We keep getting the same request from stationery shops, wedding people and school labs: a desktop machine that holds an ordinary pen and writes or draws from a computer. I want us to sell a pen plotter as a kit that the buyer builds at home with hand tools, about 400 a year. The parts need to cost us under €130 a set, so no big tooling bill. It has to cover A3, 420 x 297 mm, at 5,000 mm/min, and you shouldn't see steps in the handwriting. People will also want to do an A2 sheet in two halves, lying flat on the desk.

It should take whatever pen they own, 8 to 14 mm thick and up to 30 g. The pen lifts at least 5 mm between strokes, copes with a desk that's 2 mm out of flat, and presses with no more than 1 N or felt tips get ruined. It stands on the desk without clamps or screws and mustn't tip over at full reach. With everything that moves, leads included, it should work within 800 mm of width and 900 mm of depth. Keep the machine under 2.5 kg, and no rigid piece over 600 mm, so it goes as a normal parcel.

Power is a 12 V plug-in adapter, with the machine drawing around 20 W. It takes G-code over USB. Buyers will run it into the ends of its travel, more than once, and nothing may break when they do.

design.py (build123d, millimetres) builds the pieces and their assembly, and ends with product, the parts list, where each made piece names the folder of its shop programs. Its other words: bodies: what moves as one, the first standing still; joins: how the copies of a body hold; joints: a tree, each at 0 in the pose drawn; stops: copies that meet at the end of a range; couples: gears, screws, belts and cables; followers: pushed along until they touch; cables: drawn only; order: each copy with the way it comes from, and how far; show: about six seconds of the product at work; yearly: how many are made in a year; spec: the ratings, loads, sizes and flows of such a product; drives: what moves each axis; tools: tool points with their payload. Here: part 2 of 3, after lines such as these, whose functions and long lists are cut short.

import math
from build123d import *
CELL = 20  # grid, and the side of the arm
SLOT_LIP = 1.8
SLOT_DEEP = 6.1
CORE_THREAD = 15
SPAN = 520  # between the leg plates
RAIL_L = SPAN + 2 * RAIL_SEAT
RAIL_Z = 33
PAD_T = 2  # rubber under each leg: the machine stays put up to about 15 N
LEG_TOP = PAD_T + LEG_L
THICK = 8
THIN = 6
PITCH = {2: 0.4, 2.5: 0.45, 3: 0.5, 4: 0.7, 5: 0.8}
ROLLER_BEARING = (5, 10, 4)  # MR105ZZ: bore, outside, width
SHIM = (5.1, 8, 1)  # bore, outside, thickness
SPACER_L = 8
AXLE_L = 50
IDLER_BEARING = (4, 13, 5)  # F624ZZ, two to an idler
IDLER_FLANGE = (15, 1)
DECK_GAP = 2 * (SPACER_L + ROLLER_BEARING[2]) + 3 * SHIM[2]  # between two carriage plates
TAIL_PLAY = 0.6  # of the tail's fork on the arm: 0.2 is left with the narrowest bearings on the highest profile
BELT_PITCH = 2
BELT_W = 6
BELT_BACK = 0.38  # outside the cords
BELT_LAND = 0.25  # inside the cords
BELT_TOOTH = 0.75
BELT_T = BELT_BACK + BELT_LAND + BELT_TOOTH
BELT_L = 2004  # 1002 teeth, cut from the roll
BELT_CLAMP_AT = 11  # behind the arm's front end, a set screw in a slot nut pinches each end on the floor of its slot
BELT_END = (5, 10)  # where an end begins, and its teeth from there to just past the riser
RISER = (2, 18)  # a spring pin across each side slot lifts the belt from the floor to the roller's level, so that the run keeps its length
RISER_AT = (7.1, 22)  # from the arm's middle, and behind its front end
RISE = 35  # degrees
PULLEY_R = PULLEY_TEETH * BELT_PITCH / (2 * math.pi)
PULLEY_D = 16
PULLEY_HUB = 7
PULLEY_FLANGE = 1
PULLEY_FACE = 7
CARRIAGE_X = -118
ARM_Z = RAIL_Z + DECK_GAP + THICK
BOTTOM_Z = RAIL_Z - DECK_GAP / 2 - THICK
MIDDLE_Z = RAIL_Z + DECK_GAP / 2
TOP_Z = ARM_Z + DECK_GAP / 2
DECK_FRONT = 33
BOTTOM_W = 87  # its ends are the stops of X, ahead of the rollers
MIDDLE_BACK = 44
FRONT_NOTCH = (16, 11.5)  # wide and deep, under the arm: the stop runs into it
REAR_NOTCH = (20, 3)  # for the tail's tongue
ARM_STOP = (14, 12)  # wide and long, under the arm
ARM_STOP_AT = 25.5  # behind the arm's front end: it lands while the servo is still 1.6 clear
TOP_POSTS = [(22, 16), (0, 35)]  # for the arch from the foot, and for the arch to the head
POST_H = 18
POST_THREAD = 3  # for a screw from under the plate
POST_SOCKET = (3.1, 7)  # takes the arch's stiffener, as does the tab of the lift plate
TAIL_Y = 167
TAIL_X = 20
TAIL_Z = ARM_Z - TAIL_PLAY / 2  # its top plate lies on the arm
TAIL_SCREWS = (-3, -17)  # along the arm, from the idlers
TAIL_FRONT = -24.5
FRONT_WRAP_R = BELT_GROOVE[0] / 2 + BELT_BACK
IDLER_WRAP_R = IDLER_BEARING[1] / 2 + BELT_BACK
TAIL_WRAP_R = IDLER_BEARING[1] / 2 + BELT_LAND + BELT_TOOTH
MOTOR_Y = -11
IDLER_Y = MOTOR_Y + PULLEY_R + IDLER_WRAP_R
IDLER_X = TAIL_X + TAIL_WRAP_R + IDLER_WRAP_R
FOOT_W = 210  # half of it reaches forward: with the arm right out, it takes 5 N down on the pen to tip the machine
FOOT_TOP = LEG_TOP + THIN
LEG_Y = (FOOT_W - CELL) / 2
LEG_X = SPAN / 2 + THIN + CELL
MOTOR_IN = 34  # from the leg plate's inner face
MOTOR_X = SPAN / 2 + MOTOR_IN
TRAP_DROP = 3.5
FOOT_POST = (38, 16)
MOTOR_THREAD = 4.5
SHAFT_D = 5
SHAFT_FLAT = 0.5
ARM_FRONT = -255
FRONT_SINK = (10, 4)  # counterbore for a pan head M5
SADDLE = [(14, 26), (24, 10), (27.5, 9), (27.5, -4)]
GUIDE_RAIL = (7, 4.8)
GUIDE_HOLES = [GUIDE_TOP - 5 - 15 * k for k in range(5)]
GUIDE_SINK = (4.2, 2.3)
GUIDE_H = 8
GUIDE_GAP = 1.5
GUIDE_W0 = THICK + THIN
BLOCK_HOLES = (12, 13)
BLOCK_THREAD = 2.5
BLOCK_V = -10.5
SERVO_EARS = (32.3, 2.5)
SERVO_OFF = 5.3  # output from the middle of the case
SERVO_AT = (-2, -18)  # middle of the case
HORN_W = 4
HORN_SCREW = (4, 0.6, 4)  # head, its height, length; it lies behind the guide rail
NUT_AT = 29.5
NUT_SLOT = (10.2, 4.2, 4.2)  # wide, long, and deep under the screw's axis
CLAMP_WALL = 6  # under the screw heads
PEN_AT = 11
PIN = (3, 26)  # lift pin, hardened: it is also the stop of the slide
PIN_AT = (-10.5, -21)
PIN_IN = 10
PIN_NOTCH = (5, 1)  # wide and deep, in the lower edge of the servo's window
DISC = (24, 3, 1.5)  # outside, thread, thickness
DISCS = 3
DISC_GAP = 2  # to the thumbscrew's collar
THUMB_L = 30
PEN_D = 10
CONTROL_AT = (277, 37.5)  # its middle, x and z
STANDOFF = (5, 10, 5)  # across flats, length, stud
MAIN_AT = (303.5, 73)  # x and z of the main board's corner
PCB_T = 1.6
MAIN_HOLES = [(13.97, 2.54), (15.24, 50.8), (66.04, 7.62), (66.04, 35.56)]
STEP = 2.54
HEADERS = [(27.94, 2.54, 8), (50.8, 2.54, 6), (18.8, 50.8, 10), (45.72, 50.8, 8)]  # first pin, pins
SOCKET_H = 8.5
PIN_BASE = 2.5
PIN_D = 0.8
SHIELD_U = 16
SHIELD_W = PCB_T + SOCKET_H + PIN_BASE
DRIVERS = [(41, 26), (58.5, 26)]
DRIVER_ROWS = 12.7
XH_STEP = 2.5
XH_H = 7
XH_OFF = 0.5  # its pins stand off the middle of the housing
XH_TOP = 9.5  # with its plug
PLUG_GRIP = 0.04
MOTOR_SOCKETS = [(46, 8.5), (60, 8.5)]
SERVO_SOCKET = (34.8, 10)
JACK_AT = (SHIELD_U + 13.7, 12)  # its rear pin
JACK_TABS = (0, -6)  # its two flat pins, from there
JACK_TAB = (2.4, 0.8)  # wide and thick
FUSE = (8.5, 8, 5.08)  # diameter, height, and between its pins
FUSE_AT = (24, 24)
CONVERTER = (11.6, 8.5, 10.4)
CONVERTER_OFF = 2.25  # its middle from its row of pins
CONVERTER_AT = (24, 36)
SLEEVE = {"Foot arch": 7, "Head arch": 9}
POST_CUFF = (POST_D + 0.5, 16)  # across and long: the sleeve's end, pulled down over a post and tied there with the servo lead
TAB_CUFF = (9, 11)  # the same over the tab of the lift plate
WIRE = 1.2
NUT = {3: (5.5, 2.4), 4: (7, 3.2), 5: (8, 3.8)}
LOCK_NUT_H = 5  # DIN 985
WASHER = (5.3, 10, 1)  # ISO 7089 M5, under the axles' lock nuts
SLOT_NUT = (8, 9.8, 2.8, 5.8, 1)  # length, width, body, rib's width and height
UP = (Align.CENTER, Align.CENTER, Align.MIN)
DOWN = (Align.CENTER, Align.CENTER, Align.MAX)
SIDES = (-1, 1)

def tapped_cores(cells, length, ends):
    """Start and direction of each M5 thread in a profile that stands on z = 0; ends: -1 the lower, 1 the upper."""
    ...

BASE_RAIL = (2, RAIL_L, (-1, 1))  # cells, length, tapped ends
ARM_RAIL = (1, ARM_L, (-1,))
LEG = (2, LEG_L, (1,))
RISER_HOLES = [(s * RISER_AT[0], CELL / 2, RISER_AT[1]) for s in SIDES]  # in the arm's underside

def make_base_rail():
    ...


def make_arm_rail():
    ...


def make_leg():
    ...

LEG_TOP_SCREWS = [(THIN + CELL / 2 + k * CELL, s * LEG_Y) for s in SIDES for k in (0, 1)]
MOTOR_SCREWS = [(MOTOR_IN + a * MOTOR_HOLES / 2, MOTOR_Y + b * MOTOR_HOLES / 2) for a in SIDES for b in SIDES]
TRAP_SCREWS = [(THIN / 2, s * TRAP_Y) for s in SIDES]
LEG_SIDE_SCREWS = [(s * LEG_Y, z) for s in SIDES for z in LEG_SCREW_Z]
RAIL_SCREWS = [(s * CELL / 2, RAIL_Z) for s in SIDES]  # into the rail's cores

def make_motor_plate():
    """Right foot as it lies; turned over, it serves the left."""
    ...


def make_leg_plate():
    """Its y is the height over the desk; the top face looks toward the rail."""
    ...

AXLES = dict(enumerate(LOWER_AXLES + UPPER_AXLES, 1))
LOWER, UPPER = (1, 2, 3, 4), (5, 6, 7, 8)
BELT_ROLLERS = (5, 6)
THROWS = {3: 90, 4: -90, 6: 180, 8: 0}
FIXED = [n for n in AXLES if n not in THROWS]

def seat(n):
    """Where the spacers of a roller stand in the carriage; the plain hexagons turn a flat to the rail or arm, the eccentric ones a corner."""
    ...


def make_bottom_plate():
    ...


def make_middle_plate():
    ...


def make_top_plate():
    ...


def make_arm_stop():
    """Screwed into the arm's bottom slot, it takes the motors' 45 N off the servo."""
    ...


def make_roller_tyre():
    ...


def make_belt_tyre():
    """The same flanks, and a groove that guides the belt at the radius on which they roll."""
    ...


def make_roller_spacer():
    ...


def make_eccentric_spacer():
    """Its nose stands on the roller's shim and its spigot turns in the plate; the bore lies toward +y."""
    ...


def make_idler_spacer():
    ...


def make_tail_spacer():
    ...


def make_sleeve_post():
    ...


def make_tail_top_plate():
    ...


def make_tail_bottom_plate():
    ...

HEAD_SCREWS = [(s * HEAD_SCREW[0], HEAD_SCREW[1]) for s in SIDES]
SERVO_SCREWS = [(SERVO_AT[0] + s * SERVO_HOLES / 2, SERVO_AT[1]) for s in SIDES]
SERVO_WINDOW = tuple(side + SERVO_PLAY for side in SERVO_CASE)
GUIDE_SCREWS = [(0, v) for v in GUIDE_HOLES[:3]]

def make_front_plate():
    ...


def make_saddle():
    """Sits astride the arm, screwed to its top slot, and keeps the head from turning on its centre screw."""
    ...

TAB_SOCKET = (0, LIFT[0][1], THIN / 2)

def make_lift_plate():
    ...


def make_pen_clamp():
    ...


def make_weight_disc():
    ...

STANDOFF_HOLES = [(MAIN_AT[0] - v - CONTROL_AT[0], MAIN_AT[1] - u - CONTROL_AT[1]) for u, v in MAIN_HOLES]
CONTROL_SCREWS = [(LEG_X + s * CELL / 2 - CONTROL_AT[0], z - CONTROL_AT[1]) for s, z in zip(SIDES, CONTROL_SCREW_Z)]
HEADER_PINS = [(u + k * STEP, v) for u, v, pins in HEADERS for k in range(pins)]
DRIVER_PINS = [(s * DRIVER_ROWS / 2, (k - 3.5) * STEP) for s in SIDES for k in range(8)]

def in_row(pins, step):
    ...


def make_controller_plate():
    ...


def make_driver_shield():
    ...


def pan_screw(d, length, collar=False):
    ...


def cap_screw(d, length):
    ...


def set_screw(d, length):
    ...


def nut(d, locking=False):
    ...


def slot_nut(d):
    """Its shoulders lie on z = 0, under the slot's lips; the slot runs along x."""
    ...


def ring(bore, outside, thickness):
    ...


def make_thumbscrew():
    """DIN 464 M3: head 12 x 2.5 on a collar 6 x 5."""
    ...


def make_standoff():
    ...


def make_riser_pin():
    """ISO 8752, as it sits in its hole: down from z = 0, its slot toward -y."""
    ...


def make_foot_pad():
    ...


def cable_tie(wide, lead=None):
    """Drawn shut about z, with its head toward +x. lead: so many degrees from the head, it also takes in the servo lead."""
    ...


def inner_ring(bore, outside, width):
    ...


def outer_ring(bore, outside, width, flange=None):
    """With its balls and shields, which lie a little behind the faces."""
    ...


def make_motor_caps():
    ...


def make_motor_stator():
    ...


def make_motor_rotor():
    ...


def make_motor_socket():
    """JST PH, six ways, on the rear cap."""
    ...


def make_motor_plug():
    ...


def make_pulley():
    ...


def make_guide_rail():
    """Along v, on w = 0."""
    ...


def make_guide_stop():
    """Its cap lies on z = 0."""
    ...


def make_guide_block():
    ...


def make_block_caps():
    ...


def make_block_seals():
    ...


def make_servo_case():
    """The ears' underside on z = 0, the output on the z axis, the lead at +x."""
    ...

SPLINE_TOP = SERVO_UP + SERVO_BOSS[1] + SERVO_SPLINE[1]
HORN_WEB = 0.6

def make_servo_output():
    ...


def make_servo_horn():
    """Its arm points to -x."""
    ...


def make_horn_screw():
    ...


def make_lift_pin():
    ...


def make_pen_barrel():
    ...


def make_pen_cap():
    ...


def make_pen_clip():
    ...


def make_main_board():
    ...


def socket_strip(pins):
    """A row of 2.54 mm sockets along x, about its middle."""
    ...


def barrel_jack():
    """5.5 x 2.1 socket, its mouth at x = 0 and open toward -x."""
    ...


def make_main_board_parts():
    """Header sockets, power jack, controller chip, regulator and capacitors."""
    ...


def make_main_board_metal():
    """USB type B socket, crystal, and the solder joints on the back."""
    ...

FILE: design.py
def pin_strip(pins):
    """The insulator of a row of 2.54 mm pins along x; the board lies on it at z = 0."""
    with BuildPart() as strip:
        Box(pins * STEP, 2.5, PIN_BASE, align=DOWN)
        with Locations(*[(x, 0, 0) for x in in_row(pins, STEP)]):
            Hole(PIN_D / 2)
    return strip.part


def make_header_pin():
    """Its long end points down."""
    with BuildPart() as pin:
        with Locations((0, 0, PCB_T + 1)):
            Cylinder(PIN_D / 2, PCB_T + 1 + PIN_BASE + 6, align=DOWN)
    return pin.part


def make_driver_socket():
    strip = socket_strip(8)
    with BuildPart() as socket:
        add(strip)
        with Locations(*[(x, 0, 0) for x in in_row(8, STEP)]):
            Cylinder(PIN_D / 2, PCB_T + 1.4, align=DOWN)
    return socket.part


def make_stepper_driver():
    """A4988 module; its board's underside on z = 0."""
    pin = make_header_pin()
    with BuildPart() as driver:
        Box(DRIVER_ROWS + STEP, 8 * STEP, PCB_T, align=UP)
        with GridLocations(DRIVER_ROWS, 0, 2, 1):
            Box(2.5, 8 * STEP, PIN_BASE, align=DOWN)
        with Locations(*DRIVER_PINS):
            add(pin)
        with Locations((0, -1, PCB_T)):
            Box(5, 5, 1, align=UP)
        with Locations((0, 7.5, PCB_T)):
            Cylinder(1.6, 1.5, align=UP)  # current trimmer
    return driver.part


def make_driver_heat_sink():
    with BuildPart() as sink:
        with Locations((0, -1, PCB_T + 1)):
            Box(9, 9, 5, align=UP)
            with Locations(*[(x, 0, 1.2) for x in in_row(4, 2)]):
                Box(1.1, 9, 5, align=UP, mode=Mode.SUBTRACT)
    return sink.part


def xh_socket(pins):
    """JST XH, upright, with its key slot."""
    long = (pins - 1) * XH_STEP
    with BuildPart() as socket:
        with Locations((0, -XH_OFF, 0)):
            Box(long + 4.9, 5.75, XH_H, align=UP)
        with Locations((0, -XH_OFF, 1.5)):
            Box(long + 3.2, 4, XH_H, align=UP, mode=Mode.SUBTRACT)
            with Locations((0, 2, 1)):
                Box(long, 2, XH_H, align=UP, mode=Mode.SUBTRACT)
        with Locations(*[(x, 0, 0) for x in in_row(pins, XH_STEP)]):
            Cylinder(PIN_D / 2, PCB_T + 1.4, align=DOWN)
    return socket.part


def xh_plug(pins):
    long = (pins - 1) * XH_STEP
    with BuildPart() as plug:
        with Locations((0, -XH_OFF, 1.5)):
            Box(long + 3.2 + PLUG_GRIP, 4 + PLUG_GRIP, XH_TOP - 1.5, align=UP)
        with Locations((0, 2 - XH_OFF, 3)):
            Box(long - 0.4, 1.4, XH_TOP - 3, align=UP)
    return plug.part


def make_power_jack():
    """About its rear pin, with its mouth at the shield's edge."""
    jack = Pos(SHIELD_U - JACK_AT[0], 0, 0) * barrel_jack()
    with BuildPart() as socket:
        add(jack)
        with Locations(*[(x, 0, 0) for x in JACK_TABS]):
            Box(JACK_TAB[1], JACK_TAB[0], PCB_T + 1.4, align=DOWN)
    return socket.part


def make_fuse():
    with BuildPart() as fuse:
        Cylinder(FUSE[0] / 2, FUSE[1], align=UP)
        with Locations(*[(x, 0, 0) for x in in_row(2, FUSE[2])]):
            Cylinder(PIN_D / 2, PCB_T + 1.4, align=DOWN)
    return fuse.part


def make_converter():
    """About its middle pin."""
    with BuildPart() as converter:
        with Locations((0, CONVERTER_OFF, 0)):
            Box(*CONVERTER, align=UP)
        with Locations(*[(x, 0, 0) for x in in_row(3, STEP)]):
            Cylinder(PIN_D / 2, PCB_T + 1.4, align=DOWN)
    return converter.part


# ================================================================ the belt
# its cords from the arm's middle: on the floor of the slot, and over the riser
BELT_INSIDE = BELT_TOOTH + BELT_LAND
PINCHED = CELL / 2 - SLOT_DEEP + BELT_INSIDE
RAISED = RISER_AT[0] + RISER[0] / 2 + BELT_INSIDE
RAMP = (RAISED - PINCHED) / math.tan(math.radians(RISE))
BELT_LEAVES = BELT_END[0] + BELT_END[1] * BELT_PITCH - RAMP * (1 / math.cos(math.radians(RISE)) - 1)  # behind the arm's front end


def belt_line(out):
    """The right end of the belt, so far outside its cords."""
    top = RISER_AT[1] - (RISER[0] / 2 + BELT_INSIDE + out) * math.tan(math.radians(RISE / 2))
    return [(PINCHED + out, BELT_END[0]), (PINCHED + out, top - RAMP), (RAISED + out, top), (RAISED + out, BELT_LEAVES)]


def make_belt():
    """About the arm's front end: both ends, which lie still in the side slots with their teeth inward."""
    with BuildLine() as cords:
        Polyline(*belt_line(0))
    places = [(k + 0.5) / BELT_END[1] for k in range(BELT_END[1])]
    teeth = [Location(cords.wire() @ u, cords.wire().tangent_angle_at(u)) * Pos(0, BELT_LAND) for u in places]
    with BuildPart() as belt:
        with BuildSketch():
            Polygon(*belt_line(BELT_BACK), *reversed(belt_line(-BELT_LAND)), align=None)
            with Locations(*teeth):
                Trapezoid(1.3, BELT_TOOTH, 68, align=(Align.CENTER, Align.MIN))
        extrude(amount=BELT_W / 2, both=True)
        mirror(about=Plane.YZ)
    return belt.part


# ================================================================ where things stand
def at(x, y, z, x_dir=(1, 0, 0), z_dir=(0, 0, 1)):
    return Location(Plane((x, y, z), x_dir=x_dir, z_dir=z_dir))


FLIP = Rot(180, 0, 0)
FOOT = {1: Pos(SPAN / 2, 0, LEG_TOP), -1: Pos(-SPAN / 2, 0, FOOT_TOP) * Rot(0, 180, 0)}  # motor plates
WALL = {s: at(s * SPAN / 2, 0, 0, (0, s, 0), (s, 0, 0)) for s in SIDES}  # the leg plates' inner faces
MOTOR = {s: Pos(s * MOTOR_X, MOTOR_Y, LEG_TOP) * Rot(0, 0, 90 - 90 * s) for s in SIDES}
PULLEY = {s: Pos(s * MOTOR_X, MOTOR_Y, ARM_Z - PULLEY_HUB - PULLEY_FLANGE - PULLEY_FACE / 2) * Rot(0, 0, -90) for s in SIDES}
DECK = {n: Pos(CARRIAGE_X, 0, RAIL_Z if n in LOWER else ARM_Z) for n in AXLES}
ROLLERS = [tuple((DECK[n] * Pos(axle)).position) for n, axle in AXLES.items()]
IDLERS = [(CARRIAGE_X + s * x, y, z) for x, y, z in ((IDLER_X, IDLER_Y, ARM_Z), (TAIL_X, TAIL_Y, TAIL_Z)) for s in SIDES]
POSTS = [(SPAN / 2 + FOOT_POST[0], FOOT_POST[1], FOOT_TOP), *[(CARRIAGE_X + x, y, TOP_Z + THICK) for x, y in TOP_POSTS]]
ARM = at(CARRIAGE_X, ARM_FRONT, ARM_Z, (1, 0, 0), (0, 1, 0))
UNDER_ARM = Pos(CARRIAGE_X, ARM_FRONT + ARM_STOP_AT, ARM_Z) * FLIP
HEAD = at(CARRIAGE_X, ARM_FRONT, ARM_Z, (1, 0, 0), (0, -1, 0))
SERVO = HEAD * Pos(SERVO_AT[0] + SERVO_OFF, SERVO_AT[1], -SERVO_EARS[1])
BLOCK = HEAD * Pos(0, BLOCK_V, GUIDE_W0)
CLAMP_AT = Vector(CARRIAGE_X, ARM_FRONT - GUIDE_W0 - GUIDE_H, ARM_Z + BLOCK_V)
CLAMP = Pos(CLAMP_AT) * Rot(90, 0, 0)  # z along the thumbscrew
PEN_TIP = (CARRIAGE_X, CLAMP_AT.Y - PEN_AT, 0)
THUMB_AT = PEN_AT + PEN_D / 2 + THUMB_L
CONTROL = at(CONTROL_AT[0], FOOT_W / 2 + THIN, CONTROL_AT[1], (1, 0, 0), (0, -1, 0))
BOARD = at(MAIN_AT[0], FOOT_W / 2 + THIN + STANDOFF[1], MAIN_AT[1], (0, 0, -1), (0, 1, 0))
SHIELD = BOARD * Pos(0, 0, SHIELD_W)
ON_SHIELD = SHIELD * Pos(0, 0, PCB_T)
LIPS = CELL / 2 - SLOT_LIP  # where a slot nut bears, from the middle of its cell


def horn_angle(lift):
    """How far the horn's arm hangs below level when it carries the lift pin so high."""
    out, down = SERVO_AT[0] + SERVO_OFF - PIN_AT[0], SERVO_AT[1] - PIN_AT[1] - lift
    return math.degrees(math.atan2(down, out) + math.asin((HORN_W + PIN[0]) / 2 / math.hypot(out, down)))


def both_ways(place, offset):
    """A place on each side of a middle plane, the two facing opposite ways."""
    return [place * turn * Pos(0, 0, offset) for turn in (Rot(0, 0, 0), Rot(0, 180, 0))]


def point(place, x=0, y=0, z=0):
    return list((place * Pos(x, y, z)).position)


# Arches: body, distance along the arch's plane, height, slope in degrees, how far the servo lead lies round the sleeve (None: inside it)
POST_TOPS = [z + POST_H for x, y, z in POSTS]
FOOT_ARCH = [("base", POSTS[0][0], POST_TOPS[0], 90, 0), ("base", 254, 156, 133, None), ("base", 158, 231, 153, None), ("carriage", 55, 259, 183, -60),
             ("carriage", -62, 212, 227, -80), ("carriage", POSTS[1][0], POST_TOPS[1], 270, -45)]
HEAD_ARCH = [("carriage", POSTS[2][1], POST_TOPS[2], 90, 165), ("carriage", 45, 135, 81, 110), ("carriage", 41, 175, 107, 80), ("carriage", -20, 242, 156, 100),
             ("arm", -132, 255, 194, None), ("arm", -231, 195, 228, 130), ("arm", ARM_FRONT - THICK - TAB_SOCKET[2], ARM_Z + TAB_SOCKET[1], 270, 180)]


def arch_frames(stations, across):
    """Body and place of each station; z runs along the sleeve, x out of the arch, y across its plane."""
    frames = []
    for body, along, z, slope, lead in stations:
        c, s = math.cos(math.radians(slope)), math.sin(math.radians(slope))
        frames.append((body, at(along, FOOT_POST[1], z, (s, 0, -c), (c, 0, s)) if across == "y" else at(CARRIAGE_X, along, z, (0, s, -c), (0, c, s))))
    return frames


ARCHES = {"Foot arch": arch_frames(FOOT_ARCH, "y"), "Head arch": arch_frames(HEAD_ARCH, "x")}
ARCH_TIES = {"Foot arch": ARCHES["Foot arch"][1:-1], "Head arch": ARCHES["Head arch"][2:-1]}
POST_TIES = [(0, 6), (0, 10), (0, 14), (1, 5), (1, 9), (1, 15), (2, 4), (2, 15)]  # post, height
TAB_TIES = (37, 42)


if __name__ == "__main__":
    leg, motor_plate, leg_plate, tyre, spacer, shim = make_leg(), make_motor_plate(), make_leg_plate(), make_roller_tyre(), make_roller_spacer(), ring(*SHIM)
    caps, stator, rotor, motor_socket, motor_plug, pulley = make_motor_caps(), make_motor_stator(), make_motor_rotor(), make_motor_socket(), make_motor_plug(), make_pulley()
    roller_in, roller_out = inner_ring(*ROLLER_BEARING), outer_ring(*ROLLER_BEARING)
    idler_in, idler_out = inner_ring(*IDLER_BEARING), outer_ring(*IDLER_BEARING, IDLER_FLANGE)
    idler_spacer, tail_spacer, post, disc, standoff = make_idler_spacer(), make_tail_spacer(), make_sleeve_post(), make_weight_disc(), make_standoff()
    belt_tyre, eccentric, pad, riser = make_belt_tyre(), make_eccentric_spacer(), make_foot_pad(), make_riser_pin()
    leg_screw, slot_screw, motor_screw = pan_screw(5, 16, True), pan_screw(5, 10, True), pan_screw(3, 10, True)
    rail_screw, trap_screw, axle, idler_screw = pan_screw(5, 16), pan_screw(4, 16, True), pan_screw(5, AXLE_L, True), pan_screw(4, 40, True)
    arm_screw, tail_axle, head_screw, post_screw, washer = pan_screw(5, 12, True), pan_screw(4, 40), pan_screw(3, 30), pan_screw(3, 16), ring(*WASHER)
    small_screw, board_screw, pulley_screw, belt_screw = cap_screw(2, 8), cap_screw(2.5, 6), set_screw(3, 5), set_screw(5, 5)
    nut_m3, nut_m4, lock_m4, lock_m5, slot_m3, slot_m5 = nut(3), nut(4), nut(4, True), nut(5, True), slot_nut(3), slot_nut(5)
    driver, heat_sink, driver_socket = make_stepper_driver(), make_driver_heat_sink(), make_driver_socket()
    pins_8, header_pin, socket_4, plug_4 = pin_strip(8), make_header_pin(), xh_socket(4), xh_plug(4)
    post_tie, tab_tie = cable_tie(POST_CUFF[0], -135), cable_tie(TAB_CUFF[0])
    arch_tie = {arch: cable_tie(d) for arch, d in SLEEVE.items()}
    horn = SERVO * Rot(0, 0, horn_angle(0))
    header = [SHIELD * Pos(u + (pins - 1) * STEP / 2, v) for u, v, pins in HEADERS]
    modules = [ON_SHIELD * Pos(u, v, SOCKET_H + PIN_BASE) for u, v in DRIVERS]
    servo_port = ON_SHIELD * Location(SERVO_SOCKET, 90)
    belt_clamps = [at(CARRIAGE_X, ARM_FRONT + BELT_CLAMP_AT, ARM_Z, (0, 1, 0), (s, 0, 0)) for s in SIDES]
    control_screws = [CONTROL * Pos(x, y) * FLIP for x, y in CONTROL_SCREWS]

    assembly = Compound(children=[
        at(-RAIL_L / 2, 0, RAIL_Z, (0, 1, 0), (1, 0, 0)) * make_base_rail(),  # Base rail-1
        *[WALL[s] * Pos(0, 0, THIN) * Rot(0, 180, 0) * leg_plate for s in SIDES],  # Leg plate
        *[WALL[s] * Pos(x, y, THIN) * rail_screw for s in SIDES for x, y in RAIL_SCREWS],  # Rail screw
        *[Pos(s * LEG_X, t * LEG_Y, PAD_T) * leg for s in SIDES for t in SIDES],  # Leg
        *[Pos(s * LEG_X, t * LEG_Y, 0) * pad for s in SIDES for t in SIDES],  # Foot pad
        *[WALL[s] * Pos(s * x, y) * FLIP * slot_screw for s in SIDES for x, y in LEG_SIDE_SCREWS],  # Slot screw
        *[WALL[s] * Pos(s * x, y, THIN + SLOT_LIP) * FLIP * Rot(0, 0, 90) * slot_m5 for s in SIDES for x, y in LEG_SIDE_SCREWS],  # Slot nut
        *[FOOT[s] * motor_plate for s in SIDES],  # Motor plate
        *[Pos(s * (SPAN / 2 + x), y, FOOT_TOP) * leg_screw for s in SIDES for x, y in LEG_TOP_SCREWS],  # Leg screw
        *[Pos(s * (SPAN / 2 + x), y, FOOT_TOP) * trap_screw for s in SIDES for x, y in TRAP_SCREWS],  # Trap screw
        *[Pos(s * (SPAN / 2 + x), y, LEG_TOP - TRAP_DROP - NUT[4][1]) * nut_m4 for s in SIDES for x, y in TRAP_SCREWS],  # Trap nut
        *[MOTOR[s] * caps for s in SIDES],  # Stepper caps
        *[MOTOR[s] * stator for s in SIDES],  # Stepper stator
        *[Pos(s * MOTOR_X, MOTOR_Y, LEG_TOP) * Rot(0, 0, -90) * rotor for s in SIDES],  # Stepper rotor
        *[MOTOR[s] * motor_socket for s in SIDES],  # Stepper socket
        *[MOTOR[s] * motor_plug for s in SIDES],  # Stepper plug
        *[Pos(s * (SPAN / 2 + x), y, FOOT_TOP) * motor_screw for s in SIDES for x, y in MOTOR_SCREWS],  # Motor screw
        *[PULLEY[s] * pulley for s in SIDES],  # Pulley
        *[PULLEY[s] * Pos(0, 0, PULLEY_HUB / 2) * Rot(0, 0, a) * Rot(0, 90, 0) * Pos(0, 0, SHAFT_D / 2 - flat + 5) * pulley_screw for s in SIDES for a, flat in ((0, SHAFT_FLAT), (90, 0))],  # Pulley set screw
        *[Pos(p) * post for p in POSTS],  # Sleeve post
        *[Pos(p) * FLIP * Pos(0, 0, plate) * post_screw for p, plate in zip(POSTS, (THIN, THICK, THICK))],  # Post screw

        Pos(CARRIAGE_X, 0, BOTTOM_Z) * make_bottom_plate(),  # Bottom plate-1
        Pos(CARRIAGE_X, 0, MIDDLE_Z) * make_middle_plate(),  # Middle plate-1
        Pos(CARRIAGE_X, 0, TOP_Z) * make_top_plate(),  # Top plate-1
        *[Pos(p) * tyre for n, p in zip(AXLES, ROLLERS) if n not in BELT_ROLLERS],  # Roller tyre
        *[Pos(p) * belt_tyre for n, p in zip(AXLES, ROLLERS) if n in BELT_ROLLERS],  # Belt tyre
        *[place * roller_in for p in ROLLERS for place in both_ways(Pos(p), SHIM[2] / 2)],  # Roller bearing inner
        *[place * roller_out for p in ROLLERS for place in both_ways(Pos(p), SHIM[2] / 2)],  # Roller bearing outer
        *[place * shim for p in ROLLERS for place in both_ways(Pos(p), SHIM[2] / 2 + ROLLER_BEARING[2])],  # Shim
        *[Pos(p) * Pos(0, 0, -SHIM[2] / 2) * shim for p in ROLLERS],  # Shim
        *[place * spacer for n in FIXED for place in both_ways(DECK[n] * seat(n), DECK_GAP / 2 - SPACER_L)],  # Roller spacer
        *[place * eccentric for n in THROWS for place in both_ways(DECK[n] * seat(n), DECK_GAP / 2 - SPACER_L)],  # Eccentric spacer
        *[Pos(p) * Pos(0, 0, DECK_GAP / 2 + THICK) * axle for p in ROLLERS],  # Axle screw
        *[Pos(p) * FLIP * Pos(0, 0, DECK_GAP / 2 + THICK) * washer for p in ROLLERS],  # Washer
        *[Pos(p) * FLIP * Pos(0, 0, DECK_GAP / 2 + THICK + WASHER[2]) * lock_m5 for p in ROLLERS],  # Axle nut
        *[place * idler_in for p in IDLERS for place in both_ways(Pos(p) * FLIP, -IDLER_BEARING[2])],  # Idler bearing inner
        *[place * idler_out for p in IDLERS for place in both_ways(Pos(p) * FLIP, -IDLER_BEARING[2])],  # Idler bearing outer
        *[Pos(p) * Pos(0, 0, IDLER_BEARING[2]) * idler_spacer for p in IDLERS[:2]],  # Idler spacer
        *[Pos(x, y, TOP_Z + THICK) * idler_screw for x, y, z in IDLERS[:2]],  # Idler screw
        *[Pos(p) * FLIP * Pos(0, 0, IDLER_BEARING[2]) * lock_m4 for p in IDLERS[:2]],  # Idler nut

        ARM * make_arm_rail(),  # Arm rail-1
        Pos(CARRIAGE_X, TAIL_Y, ARM_Z + CELL / 2) * make_tail_top_plate(),  # Tail top plate-1
        Pos(CARRIAGE_X, TAIL_Y, ARM_Z - CELL / 2 - TAIL_PLAY - THIN) * make_tail_bottom_plate(),  # Tail bottom plate-1
        *[Pos(CARRIAGE_X, TAIL_Y + y, ARM_Z + CELL / 2 + THICK) * arm_screw for y in TAIL_SCREWS],  # Tail screw
        *[Pos(CARRIAGE_X, TAIL_Y + y, ARM_Z + LIPS) * Rot(0, 0, 90) * slot_m5 for y in TAIL_SCREWS],  # Slot nut
        *[place * tail_spacer for p in IDLERS[2:] for place in both_ways(Pos(p), IDLER_BEARING[2])],  # Tail spacer
        *[Pos(p) * Pos(0, 0, (CELL + TAIL_PLAY) / 2 + THICK) * tail_axle for p in IDLERS[2:]],  # Tail axle screw
        *[Pos(p) * FLIP * Pos(0, 0, (CELL + TAIL_PLAY) / 2 + THIN) * lock_m4 for p in IDLERS[2:]],  # Idler nut
        *[place * Pos(0, 0, LIPS) * slot_m5 for place in belt_clamps],  # Slot nut
        *[place * Pos(0, 0, CELL / 2 - SLOT_DEEP + BELT_T + 5) * belt_screw for place in belt_clamps],  # Belt set screw
        Pos(CARRIAGE_X, ARM_FRONT, ARM_Z) * make_belt(),  # Belt-1
        *[ARM * at(*mouth, (0, 0, s), (0, 1, 0)) * riser for s, mouth in zip(SIDES, RISER_HOLES)],  # Riser pin
        UNDER_ARM * Pos(0, 0, CELL / 2) * make_arm_stop(),  # Arm stop-1
        UNDER_ARM * Pos(0, 0, CELL / 2 + THICK) * arm_screw,  # Stop screw-1
        UNDER_ARM * Pos(0, 0, LIPS) * Rot(0, 0, 90) * slot_m5,  # Slot nut-13

        HEAD * make_front_plate(),  # Front plate-1
        HEAD * Pos(0, 0, THICK - FRONT_SINK[1]) * rail_screw,  # Rail screw-5
        HEAD * Pos(0, 0, -THICK) * make_saddle(),  # Saddle-1
        Pos(CARRIAGE_X, ARM_FRONT + THICK / 2, ARM_Z + SADDLE[0][1]) * pan_screw(3, 20, True),  # Saddle screw-1
        Pos(CARRIAGE_X, ARM_FRONT + THICK / 2, ARM_Z + LIPS) * Rot(0, 0, 90) * slot_m3,  # Small slot nut-1
        HEAD * Pos(0, 0, THICK) * make_lift_plate(),  # Lift plate-1
        *[HEAD * Pos(u, v, -THICK) * FLIP * head_screw for u, v in HEAD_SCREWS],  # Head screw
        *[HEAD * Pos(u, v, GUIDE_W0) * nut_m3 for u, v in HEAD_SCREWS],  # Head nut
        SERVO * make_servo_case(),  # Servo case-1
        horn * make_servo_output(),  # Servo output-1
        horn * make_servo_horn(),  # Servo horn-1
        horn * Pos(0, 0, SPLINE_TOP + HORN_WEB) * make_horn_screw(),  # Horn screw-1
        *[HEAD * Pos(u, v, -SERVO_EARS[1]) * FLIP * small_screw for u, v in SERVO_SCREWS],  # Servo screw
        HEAD * Pos(0, 0, GUIDE_W0) * make_guide_rail(),  # Guide rail-1
        *[HEAD * Pos(u, v, GUIDE_W0 + GUIDE_RAIL[1] - GUIDE_SINK[1]) * small_screw for u, v in GUIDE_SCREWS],  # Guide screw
        HEAD * Pos(0, GUIDE_HOLES[-1], GUIDE_W0 + GUIDE_RAIL[1]) * make_guide_stop(),  # Guide stop-1
        BLOCK * make_guide_block(),  # Guide block-1
        BLOCK * make_block_caps(),  # Guide block caps-1
        BLOCK * make_block_seals(),  # Guide block seals-1
        Pos(CLAMP_AT) * make_pen_clamp(),  # Pen clamp-1
        *[CLAMP * Pos(a * BLOCK_HOLES[0] / 2, b * BLOCK_HOLES[1] / 2, CLAMP_WALL) * small_screw for a in SIDES for b in SIDES],  # Guide screw
        CLAMP * Pos(PIN_AT[0], PIN_AT[1] - BLOCK_V, PIN_IN - PIN[1]) * make_lift_pin(),  # Lift pin-1
        CLAMP * Pos(0, 0, NUT_AT + NUT_SLOT[1] / 2 - SLOT_NUT[2]) * Rot(0, 0, 90) * FLIP * slot_m3,  # Small slot nut-2
        CLAMP * Pos(0, 0, THUMB_AT) * make_thumbscrew(),  # Thumbscrew-1
        *[CLAMP * Pos(0, 0, THUMB_AT - DISC_GAP - (k + 1) * DISC[2]) * disc for k in range(DISCS)],  # Weight disc
        Pos(PEN_TIP) * make_pen_barrel(),  # Pen barrel-1
        Pos(PEN_TIP) * make_pen_cap(),  # Pen cap-1
        Pos(PEN_TIP) * make_pen_clip(),  # Pen clip-1

        CONTROL * make_controller_plate(),  # Controller plate-1
        *[place * slot_screw for place in control_screws],  # Slot screw
        *[place * Pos(0, 0, -THIN - SLOT_LIP) * Rot(0, 0, 90) * slot_m5 for place in control_screws],  # Slot nut
        *[BOARD * Pos(u, v, -STANDOFF[1]) * standoff for u, v in MAIN_HOLES],  # Standoff
        BOARD * make_main_board(),  # Main board-1
        BOARD * make_main_board_parts(),  # Main board sockets-1
        BOARD * make_main_board_metal(),  # Main board USB socket-1
        *[BOARD * Pos(u, v, PCB_T) * board_screw for u, v in MAIN_HOLES],  # Board screw
        SHIELD * make_driver_shield(),  # Driver shield-1
        *[header[k] * pins_8 for k in (0, 3)],  # Pin header 8
        header[1] * pin_strip(6),  # Pin header 6-1
        header[2] * pin_strip(10),  # Pin header 10-1
        *[SHIELD * Pos(u, v) * header_pin for u, v in HEADER_PINS],  # Header pin
        *[ON_SHIELD * Location((u + s * DRIVER_ROWS / 2, v), 90) * driver_socket for u, v in DRIVERS for s in SIDES],  # Driver socket
        *[place * driver for place in modules],  # Stepper driver
        *[place * heat_sink for place in modules],  # Driver heat sink
        *[ON_SHIELD * Pos(u, v) * socket_4 for u, v in MOTOR_SOCKETS],  # Motor lead socket
        *[ON_SHIELD * Pos(u, v) * plug_4 for u, v in MOTOR_SOCKETS],  # Motor lead plug
        servo_port * xh_socket(3),  # Servo lead socket-1
        servo_port * xh_plug(3),  # Servo lead plug-1
        ON_SHIELD * Pos(*JACK_AT) * make_power_jack(),  # Power jack-1
        ON_SHIELD * Pos(*FUSE_AT) * make_fuse(),  # Fuse-1
        ON_SHIELD * Pos(*CONVERTER_AT) * make_converter(),  # Converter-1

        *[Pos(POSTS[k]) * Pos(0, 0, z) * Rot(0, 0, (135, 0, 30)[k]) * post_tie for k, z in POST_TIES],  # Post tie
        *[Pos(CARRIAGE_X, ARM_FRONT - THICK - THIN / 2, ARM_Z + v) * tab_tie for v in TAB_TIES],  # Tab tie
        *[place * Rot(0, 0, 160) * arch_tie["Foot arch"] for body, place in ARCH_TIES["Foot arch"]],  # Foot arch tie
        *[place * Rot(0, 0, -90) * arch_tie["Head arch"] for body, place in ARCH_TIES["Head arch"]],  # Head arch tie
    ])


# ================================================================ the product
def copies(name, *numbers):
    return [f"{name}-{n}" for n in numbers]


def span(name, first, last):
    return copies(name, *range(first, last + 1))


def made(folder, material, finish, threads=()):
    return {"folder": folder, "material": material, "finish": finish, **({"threads": list(threads)} if threads else {})}


def bought(name, material, finish, grams, threads=(), **more):
    return {"bought": name, "material": material, "finish": finish, "grams": grams, **({"threads": list(threads)} if threads else {}), **more}


def thread(d, start, end, male=False):
    return {"male": male, "d": d, "pitch": PITCH[d], "from": list(start), "to": list(end)}


def collar_screw(d, length, grams):
    return bought(f"DIN 967 M{d}x{length} pan head screw with collar", "steel", "nickel", grams, [thread(d, (0, 0, 0), (0, 0, -length), True)])


def standard(name, finish="nickel"):
    return {"bought": name, "finish": finish}


def core_threads(cells, length, ends):
    return [thread(5, start, Vector(start) + Vector(way) * CORE_THREAD) for start, way in tapped_cores(cells, length, ends)]


def through(d, places, thickness):
    return [thread(d, (x, y, thickness), (x, y, 0)) for x, y in places]


ALLOY, BLACK, WHITE = "aluminium 6063-T6", "#111214 plastic", "#e9ebf5 plastic"
ANODISED = "#17191c anodised"
STEPPER = "NEMA stepper motor 17, 42 x 34, D shaft 5 x 20, 0.26 N m, 1.3 A"
HOBBY_SERVO = "hobby servo micro 13 g, metal gears, potentiometer, 0.18 N m, 5 V"
GUIDE = "profile rail and carriage miniature 7, long, 70 long, 1.37 kN"
UNO = "Uno R3 controller board, ATmega328P, 12 V 0.6 W"
A4988 = "A4988 stepper driver module with heat sink, 35 V 1.5 A"
PIN_HEADER = "pin header 2.54 mm, one row, broken to length"
PEN = "gel pen 0.5 mm, cap posted"
TIE = "cable tie 2 x 80, nylon"
SLOT_THREAD = ((0, 0, SLOT_NUT[4]), (0, 0, -SLOT_NUT[2]))

PIECES = {
    "Base rail": made("base_rail", ALLOY, ANODISED, core_threads(*BASE_RAIL)),
    "Arm rail": made("arm_rail", ALLOY, ANODISED, core_threads(*ARM_RAIL)),
    "Leg": made("leg", ALLOY, ANODISED, core_threads(*LEG)),
    "Leg plate": made("leg_plate", "acrylic", BLACK),
    "Motor plate": made("motor_plate", "acrylic", BLACK),
    "Bottom plate": made("bottom_plate", "acrylic", BLACK),
    "Middle plate": made("middle_plate", "acrylic", BLACK),
    "Top plate": made("top_plate", "acrylic", BLACK),
    "Arm stop": made("arm_stop", "acrylic", BLACK),
    "Tail top plate": made("tail_top_plate", "acrylic", BLACK),
    "Tail bottom plate": made("tail_bottom_plate", "acrylic", BLACK),
    "Front plate": made("front_plate", "acrylic", BLACK, through(2, SERVO_SCREWS, THICK)),
    "Saddle": made("saddle", "acrylic", "#b9b8b6 plastic"),
    "Lift plate": made("lift_plate", "acrylic", WHITE, through(2, GUIDE_SCREWS, THIN)),

    "Controller plate": made("controller_plate", "acrylic", WHITE, through(2.5, STANDOFF_HOLES, THIN)),
    "Roller tyre": made("roller_tyre", "acetal (POM)", "#202124 plastic"),
    "Belt tyre": made("belt_tyre", "acetal (POM)", "#202124 plastic"),
    "Roller spacer": made("roller_spacer", "brass C360", "brass"),
    "Eccentric spacer": made("eccentric_spacer", "brass C360", "brass"),
    "Idler spacer": made("idler_spacer", "acetal (POM)", "#d8d8d6 plastic"),
    "Tail spacer": made("tail_spacer", "aluminium 6061-T6", "aluminium"),
    "Sleeve post": made("sleeve_post", "acetal (POM)", "#e4e2de plastic", through(POST_THREAD, [(0, 0)], POST_H - POST_SOCKET[1])),
    "Pen clamp": made("pen_clamp", "PETG", "#1b1d1e plastic"),
    "Weight disc": made("weight_disc", "steel DC01", "zinc steel", through(DISC[1], [(0, 0)], DISC[2])),
    "Driver shield": made("driver_shield", "FR4", "#b3202c plastic"),

    "Stepper caps": bought(STEPPER, "die-cast aluminium", "#2a2b2d paint", 53, [thread(3, (x - MOTOR_IN, y - MOTOR_Y, 0), (x - MOTOR_IN, y - MOTOR_Y, -MOTOR_THREAD)) for x, y in MOTOR_SCREWS]),
    "Stepper stator": bought(STEPPER, "laminated steel", "black paint", 120),
    "Stepper rotor": bought(STEPPER, "steel", "ground steel", 46),
    "Stepper socket": bought(STEPPER, "PA6", "white plastic", 0.6),
    "Stepper plug": bought("JST PHR-6 plug", "PA6", "white plastic", 0.4),
    "Pulley": bought("timing pulley GT2, 20 teeth, 6 mm belt, bore 5", "aluminium 6061", "aluminium", 6,
                     [thread(3, (x * (SHAFT_D / 2), y * (SHAFT_D / 2), PULLEY_HUB / 2), (x * PULLEY_D / 2, y * PULLEY_D / 2, PULLEY_HUB / 2)) for x, y in ((1, 0), (0, 1))]),
    "Belt": bought(f"timing belt GT2, round-tooth 2 mm, 6 wide, open, {BELT_L} long", "rubber", "black rubber", 0.35),
    "Riser pin": bought(f"slotted spring pin ISO 8752 {RISER[0]} x {RISER[1]}, heavy duty, 2.82 kN", "spring steel", "oiled spring steel", 0.27, flexible=True),
    "Foot pad": bought(f"self-adhesive rubber pad {2 * CELL} x {CELL} x {PAD_T}", "rubber", "black rubber", 2),
    "Roller bearing inner": bought("ball bearing MR105ZZ, 5 x 10 x 4", "bearing steel", "ground steel", 0.4),
    "Roller bearing outer": bought("ball bearing MR105ZZ, 5 x 10 x 4", "bearing steel", "ground steel", 0.9),
    "Idler bearing inner": bought("flanged ball bearing F624ZZ, 4 x 13 x 5", "bearing steel", "ground steel", 0.9),
    "Idler bearing outer": bought("flanged ball bearing F624ZZ, 4 x 13 x 5", "bearing steel", "ground steel", 2.5),
    "Shim": bought("shim ring 5 x 8 x 1, steel", "steel", "nickel", 0.23),
    "Guide rail": bought(GUIDE, "bearing steel", "ground steel", 15),
    "Guide stop": bought("rubber stop plug for miniature rail 7", "rubber NBR", "black rubber", 0.1),
    "Guide block": bought(GUIDE, "bearing steel", "ground steel", 13, [thread(2, (x, y, GUIDE_H), (x, y, GUIDE_H - BLOCK_THREAD)) for x in in_row(2, BLOCK_HOLES[0]) for y in in_row(2, BLOCK_HOLES[1])]),
    "Guide block caps": bought(GUIDE, "acetal", "#1f4a30 plastic", 1.2),
    "Guide block seals": bought(GUIDE, "rubber NBR", "#b8202f rubber", 0.5),
    "Servo case": bought(HOBBY_SERVO, "PA6", "black plastic", 12.7),
    "Servo output": bought(HOBBY_SERVO, "brass", "brass", 0.7, [thread(2, (0, 0, SPLINE_TOP), (0, 0, SPLINE_TOP - 5))]),
    "Servo horn": bought(HOBBY_SERVO, "acetal", "black plastic", 0.4),
    "Pen barrel": bought(PEN, "PP", "#a4a8ad plastic", 7),
    "Pen cap": bought(PEN, "PP", "#34383a plastic", 3),
    "Pen clip": bought(PEN, "steel", "chrome", 1),
    "Main board": bought(UNO, "FR4", "#151515 paint", 12),
    "Main board sockets": bought(UNO, "PBT", "black plastic", 9),
    "Main board USB socket": bought(UNO, "steel", "nickel", 4),
    **{f"Pin header {pins}": bought(PIN_HEADER, "PBT", "black plastic", 0.02 * pins) for pins in (6, 8, 10)},
    "Header pin": bought(PIN_HEADER, "brass", "brass", 0.05),
    "Driver socket": bought("pin socket 2.54 mm, 1 x 8", "PBT", "#e0c020 plastic", 0.7),
    "Stepper driver": bought(A4988, "FR4", "#b3202c paint", 2.5),
    "Driver heat sink": bought(A4988, "aluminium", "aluminium", 0.7),
    "Motor lead socket": bought("JST B4B-XH-A socket, 3 A", "PA6", "white plastic", 0.5),
    "Motor lead plug": bought("JST XHP-4 plug, 3 A", "PA6", "white plastic", 0.4),
    "Servo lead socket": bought("JST B3B-XH-A socket, 3 A", "PA6", "white plastic", 0.4),
    "Servo lead plug": bought("JST XHP-3 plug, 3 A", "PA6", "white plastic", 0.3),
    "Power jack": bought("DC power jack 5.5 x 2.1, for boards, 3 A", "PBT", "black plastic", 1.5),
    "Fuse": bought("radial fuse 8.5 x 8, 2 A, time-lag", "PA6", "black plastic", 0.7),
    "Converter": bought("switching regulator module 12 V to 5 V, 1 A, three pins in line", "PBT", "black plastic", 2),
    "Post tie": bought(TIE, "PA6", "black plastic", 0.15),
    "Tab tie": bought(TIE, "PA6", "black plastic", 0.15),
    **{f"{arch} tie": bought(TIE, "PA6", "black plastic", 0.15) for arch in ARCHES},

    "Leg screw": collar_screw(5, 16, 4),
    "Slot screw": collar_screw(5, 10, 3.3),
    "Washer": standard("ISO7089 M5"),
    "Post screw": standard("ISO7045 M3x16"),
    "Motor screw": collar_screw(3, 10, 0.9),
    "Saddle screw": collar_screw(3, 20, 1.3),
    "Rail screw": standard("ISO7045 M5x16"),
    "Trap screw": collar_screw(4, 16, 2.5),
    "Axle screw": collar_screw(5, AXLE_L, 8.2),
    "Idler screw": collar_screw(4, 40, 4.3),
    "Tail screw": collar_screw(5, 12, 3.5),
    "Stop screw": collar_screw(5, 12, 3.5),
    "Tail axle screw": standard("ISO7045 M4x40"),
    "Head screw": standard("ISO7045 M3x30"),
    "Horn screw": bought("wafer head screw M2x4, head 4 x 0.6", "steel", "nickel", 0.12, [thread(2, (0, 0, 0), (0, 0, -HORN_SCREW[2]), True)]),  # with thread lock
    "Servo screw": standard("ISO4762 M2x8", "blackened steel"),
    "Guide screw": standard("ISO4762 M2x8", "blackened steel"),
    "Board screw": standard("ISO4762 M2.5x6"),
    "Pulley set screw": standard("ISO4026 M3x5"),  # with thread lock; one of each pair stands on the shaft's flat
    "Belt set screw": standard("ISO4026 M5x5", "blackened steel"),
    "Lift pin": bought(f"hardened dowel pin {PIN[0]} m6 x {PIN[1]}, steel, ISO 8734", "hardened steel", "ground steel", 1.4),
    "Trap nut": standard("ISO4032 M4"),
    "Head nut": standard("ISO4032 M3"),
    "Idler nut": standard("ISO10511 M4"),
    # Tightened 0.3 N m beyond its running torque: 300 N on 30 mm2 is what acrylic bears for good, and the setting is kept by the spigots
    "Axle nut": bought("DIN 985 M5 nylon-insert lock nut", "steel", "nickel", 1.4, [thread(5, (0, 0, 0), (0, 0, LOCK_NUT_H))]),
    "Slot nut": bought("T-slot nut M5 for 20 series profile, slot 6, slide-in", "steel", "nickel", 1.9, [thread(5, *SLOT_THREAD)]),
    "Small slot nut": bought("T-slot nut M3 for 20 series profile, slot 6, slide-in", "steel", "nickel", 2.2, [thread(3, *SLOT_THREAD)]),
    "Thumbscrew": bought(f"knurled thumb screw DIN 464 M3 x {THUMB_L}, with collar, head 12 x 7.5", "steel", "nickel", 4.8, [thread(3, (0, 0, 0), (0, 0, -THUMB_L), True)]),
    "Standoff": bought("male-female hexagon standoff M2.5 x 10 + 5, 5 across flats, brass", "brass", "brass", 1.8,
                       [thread(2.5, (0, 0, 0), (0, 0, -STANDOFF[2]), True), thread(2.5, (0, 0, STANDOFF[1]), (0, 0, STANDOFF[1] - STANDOFF[2] - 1))]),
}


def pair(name, n):
    """Copies that come two to each roller, idler or motor."""
    return copies(name, 2 * n - 1, 2 * n)


def tyre_of(n):
    kind = [k for k in AXLES if (k in BELT_ROLLERS) == (n in BELT_ROLLERS)]
    return f"{'Belt' if n in BELT_ROLLERS else 'Roller'} tyre-{kind.index(n) + 1}"


def spacers_of(n):
    """The upper one and the lower."""
    return pair("Eccentric spacer", list(THROWS).index(n) + 1) if n in THROWS else pair("Roller spacer", FIXED.index(n) + 1)


def ties_on(body):
    return [f"{arch} tie-{n}" for arch, frames in ARCH_TIES.items() for n, (on, place) in enumerate(frames, 1) if on == body]


HEADER_STRIPS = [*span("Pin header 8", 1, 2), "Pin header 6-1", "Pin header 10-1"]
SHIELD_PINS = span("Header pin", 1, len(HEADER_PINS))
POWER_PARTS = ["Power jack-1", "Fuse-1", "Converter-1"]
BLOCK_PARTS = ["Guide block-1", "Guide block caps-1", "Guide block seals-1"]
BODIES = {
    "base": ["Base rail-1"],
    "carriage": ["Bottom plate-1", "Middle plate-1", "Top plate-1", *span("Roller bearing inner", 1, 16), *span("Shim", 1, 24), *span("Roller spacer", 1, 8), *span("Eccentric spacer", 1, 8),
                 *span("Axle screw", 1, 8), *span("Washer", 1, 8), *span("Axle nut", 1, 8), *span("Idler bearing inner", 1, 4), *span("Idler spacer", 1, 2), *span("Idler screw", 1, 2),
                 *span("Idler nut", 1, 2), *span("Sleeve post", 2, 3), *span("Post screw", 2, 3), *span("Post tie", 4, 8), *ties_on("carriage")],
    "arm": ["Arm rail-1", "Tail top plate-1", "Tail bottom plate-1", *span("Tail screw", 1, 2), *span("Slot nut", 9, 13), *span("Tail spacer", 1, 4), "Arm stop-1", "Stop screw-1", *span("Riser pin", 1, 2),
            *span("Tail axle screw", 1, 2), *span("Idler nut", 3, 4), *span("Idler bearing inner", 5, 8), "Belt-1", *span("Belt set screw", 1, 2), "Front plate-1", "Rail screw-5",
            "Saddle-1", "Saddle screw-1", "Small slot nut-1", "Lift plate-1", *span("Head screw", 1, 2), *span("Head nut", 1, 2), "Servo case-1", *span("Servo screw", 1, 2),
            "Guide rail-1", "Guide stop-1", *span("Guide screw", 1, 3), *span("Tab tie", 1, 2), *ties_on("arm")],
    "pen slide": [*BLOCK_PARTS, "Pen clamp-1", *span("Guide screw", 4, 7), "Lift pin-1", "Small slot nut-2", "Thumbscrew-1",
                  *span("Weight disc", 1, DISCS), "Pen barrel-1", "Pen cap-1", "Pen clip-1"],
    "horn": ["Servo output-1", "Servo horn-1", "Horn screw-1"],
    **{f"rotor {n}": [f"Stepper rotor-{n}", f"Pulley-{n}", *pair("Pulley set screw", n)] for n in (1, 2)},
    **{f"roller {n}": [tyre_of(n), *pair("Roller bearing outer", n)] for n in AXLES},
    **{f"idler {n}": pair("Idler bearing outer", n) for n in range(1, 5)},
}

X_END = (SPAN - BOTTOM_W) / 2
Y_RANGE = [MIDDLE_BACK - REAR_NOTCH[1] - TAIL_Y - TAIL_FRONT, FRONT_NOTCH[1] - DECK_FRONT - ARM_FRONT - ARM_STOP_AT - ARM_STOP[1] / 2]
Z_RANGE = [SERVO_AT[1] - PIN_AT[1] + s * (SERVO_WINDOW[1] - PIN[0]) / 2 - notch for s, notch in zip(SIDES, (PIN_NOTCH[1], 0))]
PEN_LIFT = 7
PEN_FLOAT = 2.5  # the horn drops so far under the pin, and the pen rests on the paper by the weight of the slide


def hinge(name, on, place, axis=(0, 0, 1)):
    return {"name": name, "type": "hinge", "on": on, "moves": name, "at": list(place), "axis": list(axis)}


JOINTS = [
    {"name": "X", "type": "slide", "on": "base", "moves": "carriage", "at": [CARRIAGE_X, 0, RAIL_Z], "axis": [1, 0, 0], "range": [-X_END - CARRIAGE_X, X_END - CARRIAGE_X]},
    {"name": "Y", "type": "slide", "on": "carriage", "moves": "arm", "at": [CARRIAGE_X, 0, ARM_Z], "axis": [0, 1, 0], "range": Y_RANGE},
    {"name": "Z", "type": "slide", "on": "arm", "moves": "pen slide", "at": point(BLOCK, z=GUIDE_GAP), "axis": [0, 0, 1], "range": Z_RANGE},
    {**hinge("horn", "arm", point(SERVO, z=SPLINE_TOP), (0, 1, 0)), "range": [horn_angle(0) - horn_angle(lift) for lift in (-PEN_FLOAT, PEN_LIFT)]},
    *[hinge(f"rotor {n}", "base", point(MOTOR[s])) for n, s in enumerate(SIDES, 1)],
    *[hinge(f"roller {n}", "carriage", p) for n, p in enumerate(ROLLERS, 1)],
    *[hinge(f"idler {n}", "carriage" if n < 3 else "arm", p) for n, p in enumerate(IDLERS, 1)],
]

# The left motor feeds the belt by X - Y and the right one by X + Y, 40 mm a turn.
COUPLES = [
    *[{"follows": f"rotor {n}", "drive": axis, "ratio": math.degrees(feed / PULLEY_R), "cable": True} for n, s in enumerate(SIDES, 1) for axis, feed in (("X", 1), ("Y", s))],
    *[{"follows": f"roller {n}", "drive": "X" if n in LOWER else "Y", "between": [tyre_of(n), "Base rail-1" if n in LOWER else "Arm rail-1"], "friction": True} for n in AXLES],
]

JOINS = [
    *[[outer, tyre_of(n), "press"] for n in AXLES for outer in pair("Roller bearing outer", n)],
    *[[pin, "Arm rail-1", "press"] for pin in span("Riser pin", 1, 2)],
    *[[f"Foot pad-{n}", f"Leg-{n}", "glue"] for n in range(1, 5)],
    ["Guide stop-1", "Guide rail-1", "press"],
    ["Lift pin-1", "Pen clamp-1", "glue"],
    ["Main board sockets-1", "Main board-1", "solder"],
    *[[f"Stepper plug-{n}", f"Stepper socket-{n}", "press"] for n in (1, 2)],
    *[[f"Motor lead plug-{n}", f"Motor lead socket-{n}", "press"] for n in (1, 2)],
    ["Servo lead plug-1", "Servo lead socket-1", "press"],
    *[[part, "Driver shield-1", "solder"] for part in (*SHIELD_PINS, *span("Driver socket", 1, 4), *span("Motor lead socket", 1, 2), "Servo lead socket-1", *POWER_PARTS)],
    *[[pin, "Main board sockets-1", "press"] for pin in SHIELD_PINS],
    *[[f"Stepper driver-{n}", socket, "press"] for n in (1, 2) for socket in pair("Driver socket", n)],
    # These ties pinch the sleeve's end, 0.25 thick, and the servo lead on the post or tab
    *[[f"Post tie-{n}", f"Sleeve post-{k + 1}", "tie"] for n, (k, z) in enumerate(POST_TIES, 1)],
    *[[tie, "Lift plate-1", "tie"] for tie in span("Tab tie", 1, 2)],
]

ABOVE, BELOW, LEFT, RIGHT, AHEAD, BEHIND = [0, 0, 1], [0, 0, -1], [-1, 0, 0], [1, 0, 0], [0, -1, 0], [0, 1, 0]


def put(what, way=None, travel=20):
    return {"put": [what] if isinstance(what, str) else what, **({"from": way, "travel": travel} if way else {})}


def bearing(kind, n):
    return [f"{kind} bearing inner-{n}", f"{kind} bearing outer-{n}"]


def roller_steps(n):
    return {"group": f"roller {n}", "steps": [put(tyre_of(n)), put(bearing("Roller", 2 * n), BELOW, 10), put(f"Shim-{16 + n}", ABOVE, 10), put(bearing("Roller", 2 * n - 1), ABOVE, 10)]}


def deck_steps(rollers, cover):
    """The screws go through the upper plate first; it lies on their heads, and all else is threaded onto them."""
    return [put([spacers_of(n)[0] for n in rollers if n in THROWS], BELOW, 10), put([f"Axle screw-{n}" for n in rollers], ABOVE, 55),
            put([spacers_of(n)[0] for n in rollers if n in FIXED], BELOW, 45), put([f"Shim-{2 * n - 1}" for n in rollers], BELOW, 40),
            *[put(f"@roller {n}", BELOW, 35) for n in rollers], put([f"Shim-{2 * n}" for n in rollers], BELOW, 30), put([spacers_of(n)[1] for n in rollers], BELOW, 25),
            put(cover, BELOW), put([f"Washer-{n}" for n in rollers], BELOW, 10), put([f"Axle nut-{n}" for n in rollers], BELOW, 10)]


def hung(plate, screws, nuts, side):
    """The slot nuts are started on their screws, and then slide into the slots with the plate."""
    return [put(plate), put(screws, side, 25), put(nuts, [-v for v in side], 10)]


def foot_steps(n, out, inward, *on_legs):
    """The slot screws are tightened last, with the foot on the desk and the arm level."""
    return [
        {"group": f"foot {n}", "steps": [
            *hung(f"Leg plate-{n}", span("Slot screw", 4 * n - 3, 4 * n), span("Slot nut", 4 * n - 3, 4 * n), inward),
            put(pair("Leg", n), ABOVE, 55), put(pair("Foot pad", n), BELOW, 5), *on_legs]},
        put(f"@foot {n}", out), put(pair("Rail screw", n), out), put(pair("Trap nut", n), inward, 10)]


def motor_steps(n, out, *on_plate):
    return [
        {"group": f"motor {n}", "steps": [
            put(f"Motor plate-{n}"), *on_plate, put(copies("Stepper caps", n) + copies("Stepper stator", n) + copies("Stepper rotor", n) + copies("Stepper socket", n), BELOW, 30),
            put(span("Motor screw", 4 * n - 3, 4 * n), ABOVE), put(f"Pulley-{n}", ABOVE), put(f"Pulley set screw-{2 * n - 1}", AHEAD, 10), put(f"Pulley set screw-{2 * n}", RIGHT, 10)]},
        put(f"@motor {n}", ABOVE, 45), put(span("Leg screw", 4 * n - 3, 4 * n) + pair("Trap screw", n), ABOVE), put(f"Stepper plug-{n}", out, 10)]


# The eccentrics are set as soon as the rail, and later the arm, is between its rollers, and the tail is drawn back once the belt is pinched.
# Leads and sleeves have no steps of their own: the left motor's lead is pulled through the base rail on a draw wire before the motors go on,
# and the stiffeners are pushed into their sockets, with sleeves and servo lead on them, before the ties are drawn shut
ORDER = [
    *[roller_steps(n) for n in AXLES],
    {"group": "carriage", "steps": [
        put("Top plate-1"), put(span("Sleeve post", 2, 3), ABOVE, 10), put(span("Post screw", 2, 3), BELOW), put(span("Idler screw", 1, 2), ABOVE, 45), put(span("Idler spacer", 1, 2), BELOW, 35),
        *[put(bearing("Idler", n), BELOW, 30) for n in range(1, 5)], put(span("Idler nut", 1, 2), BELOW),
        *deck_steps(UPPER, "Middle plate-1"), *deck_steps(LOWER, "Bottom plate-1")]},
    {"group": "controller plate", "steps": hung("Controller plate-1", span("Slot screw", 9, 10), span("Slot nut", 14, 15), BEHIND)},
    put("Base rail-1"), put("@carriage", LEFT, 200),
    *foot_steps(1, LEFT, RIGHT), *foot_steps(2, RIGHT, LEFT, put("@controller plate", ABOVE, 55)),
    *motor_steps(1, LEFT), *motor_steps(2, RIGHT, put("Sleeve post-1", ABOVE, 10), put("Post screw-1", BELOW)),
    {"group": "stop", "steps": hung("Arm stop-1", "Stop screw-1", "Slot nut-13", BELOW)},
    {"group": "arm", "steps": [put("Arm rail-1"), put(span("Riser pin", 1, 2), BELOW), put("@stop", AHEAD, 35)]},
    put("@arm", AHEAD, 220),
    {"group": "tail", "steps": [
        *hung("Tail top plate-1", span("Tail screw", 1, 2), span("Slot nut", 9, 10), ABOVE), put(span("Tail axle screw", 1, 2), ABOVE, 45), put(copies("Tail spacer", 1, 3), BELOW, 40),
        *[put(bearing("Idler", n), BELOW, 35) for n in range(5, 9)], put(copies("Tail spacer", 2, 4), BELOW, 25), put("Tail bottom plate-1", BELOW), put(span("Idler nut", 3, 4), BELOW, 15)]},
    put("@tail", BEHIND, 35),
    {"put": ["Belt-1"], "in_place": "threaded"},
    put(span("Slot nut", 11, 12), AHEAD), put("Belt set screw-1", LEFT, 10), put("Belt set screw-2", RIGHT, 10),
    {"group": "saddle", "steps": hung("Saddle-1", "Saddle screw-1", "Small slot nut-1", ABOVE)},
    put("@saddle", AHEAD, 15),
    {"group": "front", "steps": [
        put("Front plate-1"), put(["Servo case-1", "Servo output-1"], BEHIND), put(span("Servo screw", 1, 2), BEHIND, 25), put("Servo horn-1", AHEAD, 10), put("Horn screw-1", AHEAD, 10)]},
    put("@front", AHEAD, 25), put("Rail screw-5", AHEAD, 25),
    {"group": "guide", "steps": [put(["Guide rail-1", *BLOCK_PARTS]), put("Guide stop-1", AHEAD, 10)]},
    {"group": "lift", "steps": [
        put("Lift plate-1"), put("@guide", AHEAD), put(span("Guide screw", 1, 2), AHEAD, 10),
        {**put("Guide screw-3", AHEAD, 12), "aside": {part: [0, 0, 21] for part in BLOCK_PARTS}}]},
    put("@lift", AHEAD), put(span("Head screw", 1, 2), BEHIND, 35), put(span("Head nut", 1, 2), AHEAD, 10),
    {"group": "clamp", "steps": [put("Pen clamp-1"), put("Lift pin-1", BEHIND, 10), put("Small slot nut-2", ABOVE, 15)]},
    put("@clamp", AHEAD, 25), put(span("Guide screw", 4, 7), AHEAD, 40),
    put(["Pen barrel-1", "Pen cap-1", "Pen clip-1"], ABOVE, 80),
    {"group": "thumbscrew", "steps": [put("Thumbscrew-1"), *[put(disc, BEHIND, 35) for disc in span("Weight disc", 1, DISCS)]]},
    put("@thumbscrew", AHEAD, 30),
    put(span("Standoff", 1, 4), BEHIND), put(["Main board-1", "Main board sockets-1", "Main board USB socket-1"], BEHIND), put(span("Board screw", 1, 4), BEHIND),
    {"group": "shield", "steps": [
        put("Driver shield-1"), put([*span("Driver socket", 1, 4), *span("Motor lead socket", 1, 2), "Servo lead socket-1", *POWER_PARTS], BEHIND, 10),
        put(HEADER_STRIPS + SHIELD_PINS, AHEAD, 10), *[put([f"Stepper driver-{n}", f"Driver heat sink-{n}"], BEHIND, 10) for n in (1, 2)]]},
    put("@shield", BEHIND), put([*span("Motor lead plug", 1, 2), "Servo lead plug-1"], BEHIND, 12),
    {"put": [*span("Post tie", 1, len(POST_TIES)), *span("Tab tie", 1, 2), *ties_on("base"), *ties_on("carriage"), *ties_on("arm")], "in_place": "tied"},
]

# The belt's wheels in the order that it meets them: body, centre, radius of the cords (+ turning left), heading on, heading off
BELT_WHEELS = [("carriage", ROLLERS[4], FRONT_WRAP_R, 90, 180), ("base", (-MOTOR_X, MOTOR_Y), -PULLEY_R, 180, 0), ("carriage", IDLERS[0], IDLER_WRAP_R, 0, 90),
               ("arm", IDLERS[2], -TAIL_WRAP_R, 90, 0), ("arm", IDLERS[3], -TAIL_WRAP_R, 0, -90), ("carriage", IDLERS[1], IDLER_WRAP_R, -90, 0),
               ("base", (MOTOR_X, MOTOR_Y), -PULLEY_R, 0, -180), ("carriage", ROLLERS[5], FRONT_WRAP_R, 180, 270)]


def belt_strand(z):
    middle = BELT_T / 2 - BELT_BACK  # from the cords toward the teeth
    ends = {s: ["arm", [CARRIAGE_X + s * (RAISED - middle), ARM_FRONT + BELT_LEAVES, z], [0, -s, 0]] for s in SIDES}
    wraps = [[body, [centre[0] + (radius + middle) * math.sin(a), centre[1] - (radius + middle) * math.cos(a), z], [math.cos(a), math.sin(a), 0]]
             for body, centre, radius, on, off in BELT_WHEELS for a in map(math.radians, range(on, off + (1 if off > on else -1), 45 if off > on else -45))]
    return {"d": BELT_T, "finish": "black rubber", "through": [ends[-1], *wraps, ends[1]]}


def lead(colours, way, d=WIRE):
    """Wires side by side. way: body, point, direction, and the step from one wire to the next."""
    return [{"d": d, "finish": f"{colour} plastic", "through": [[body, list(Vector(p) + Vector(step) * k), list(heading)] for body, p, heading, step in way]}
            for colour, k in zip(colours, in_row(len(colours), 1))]
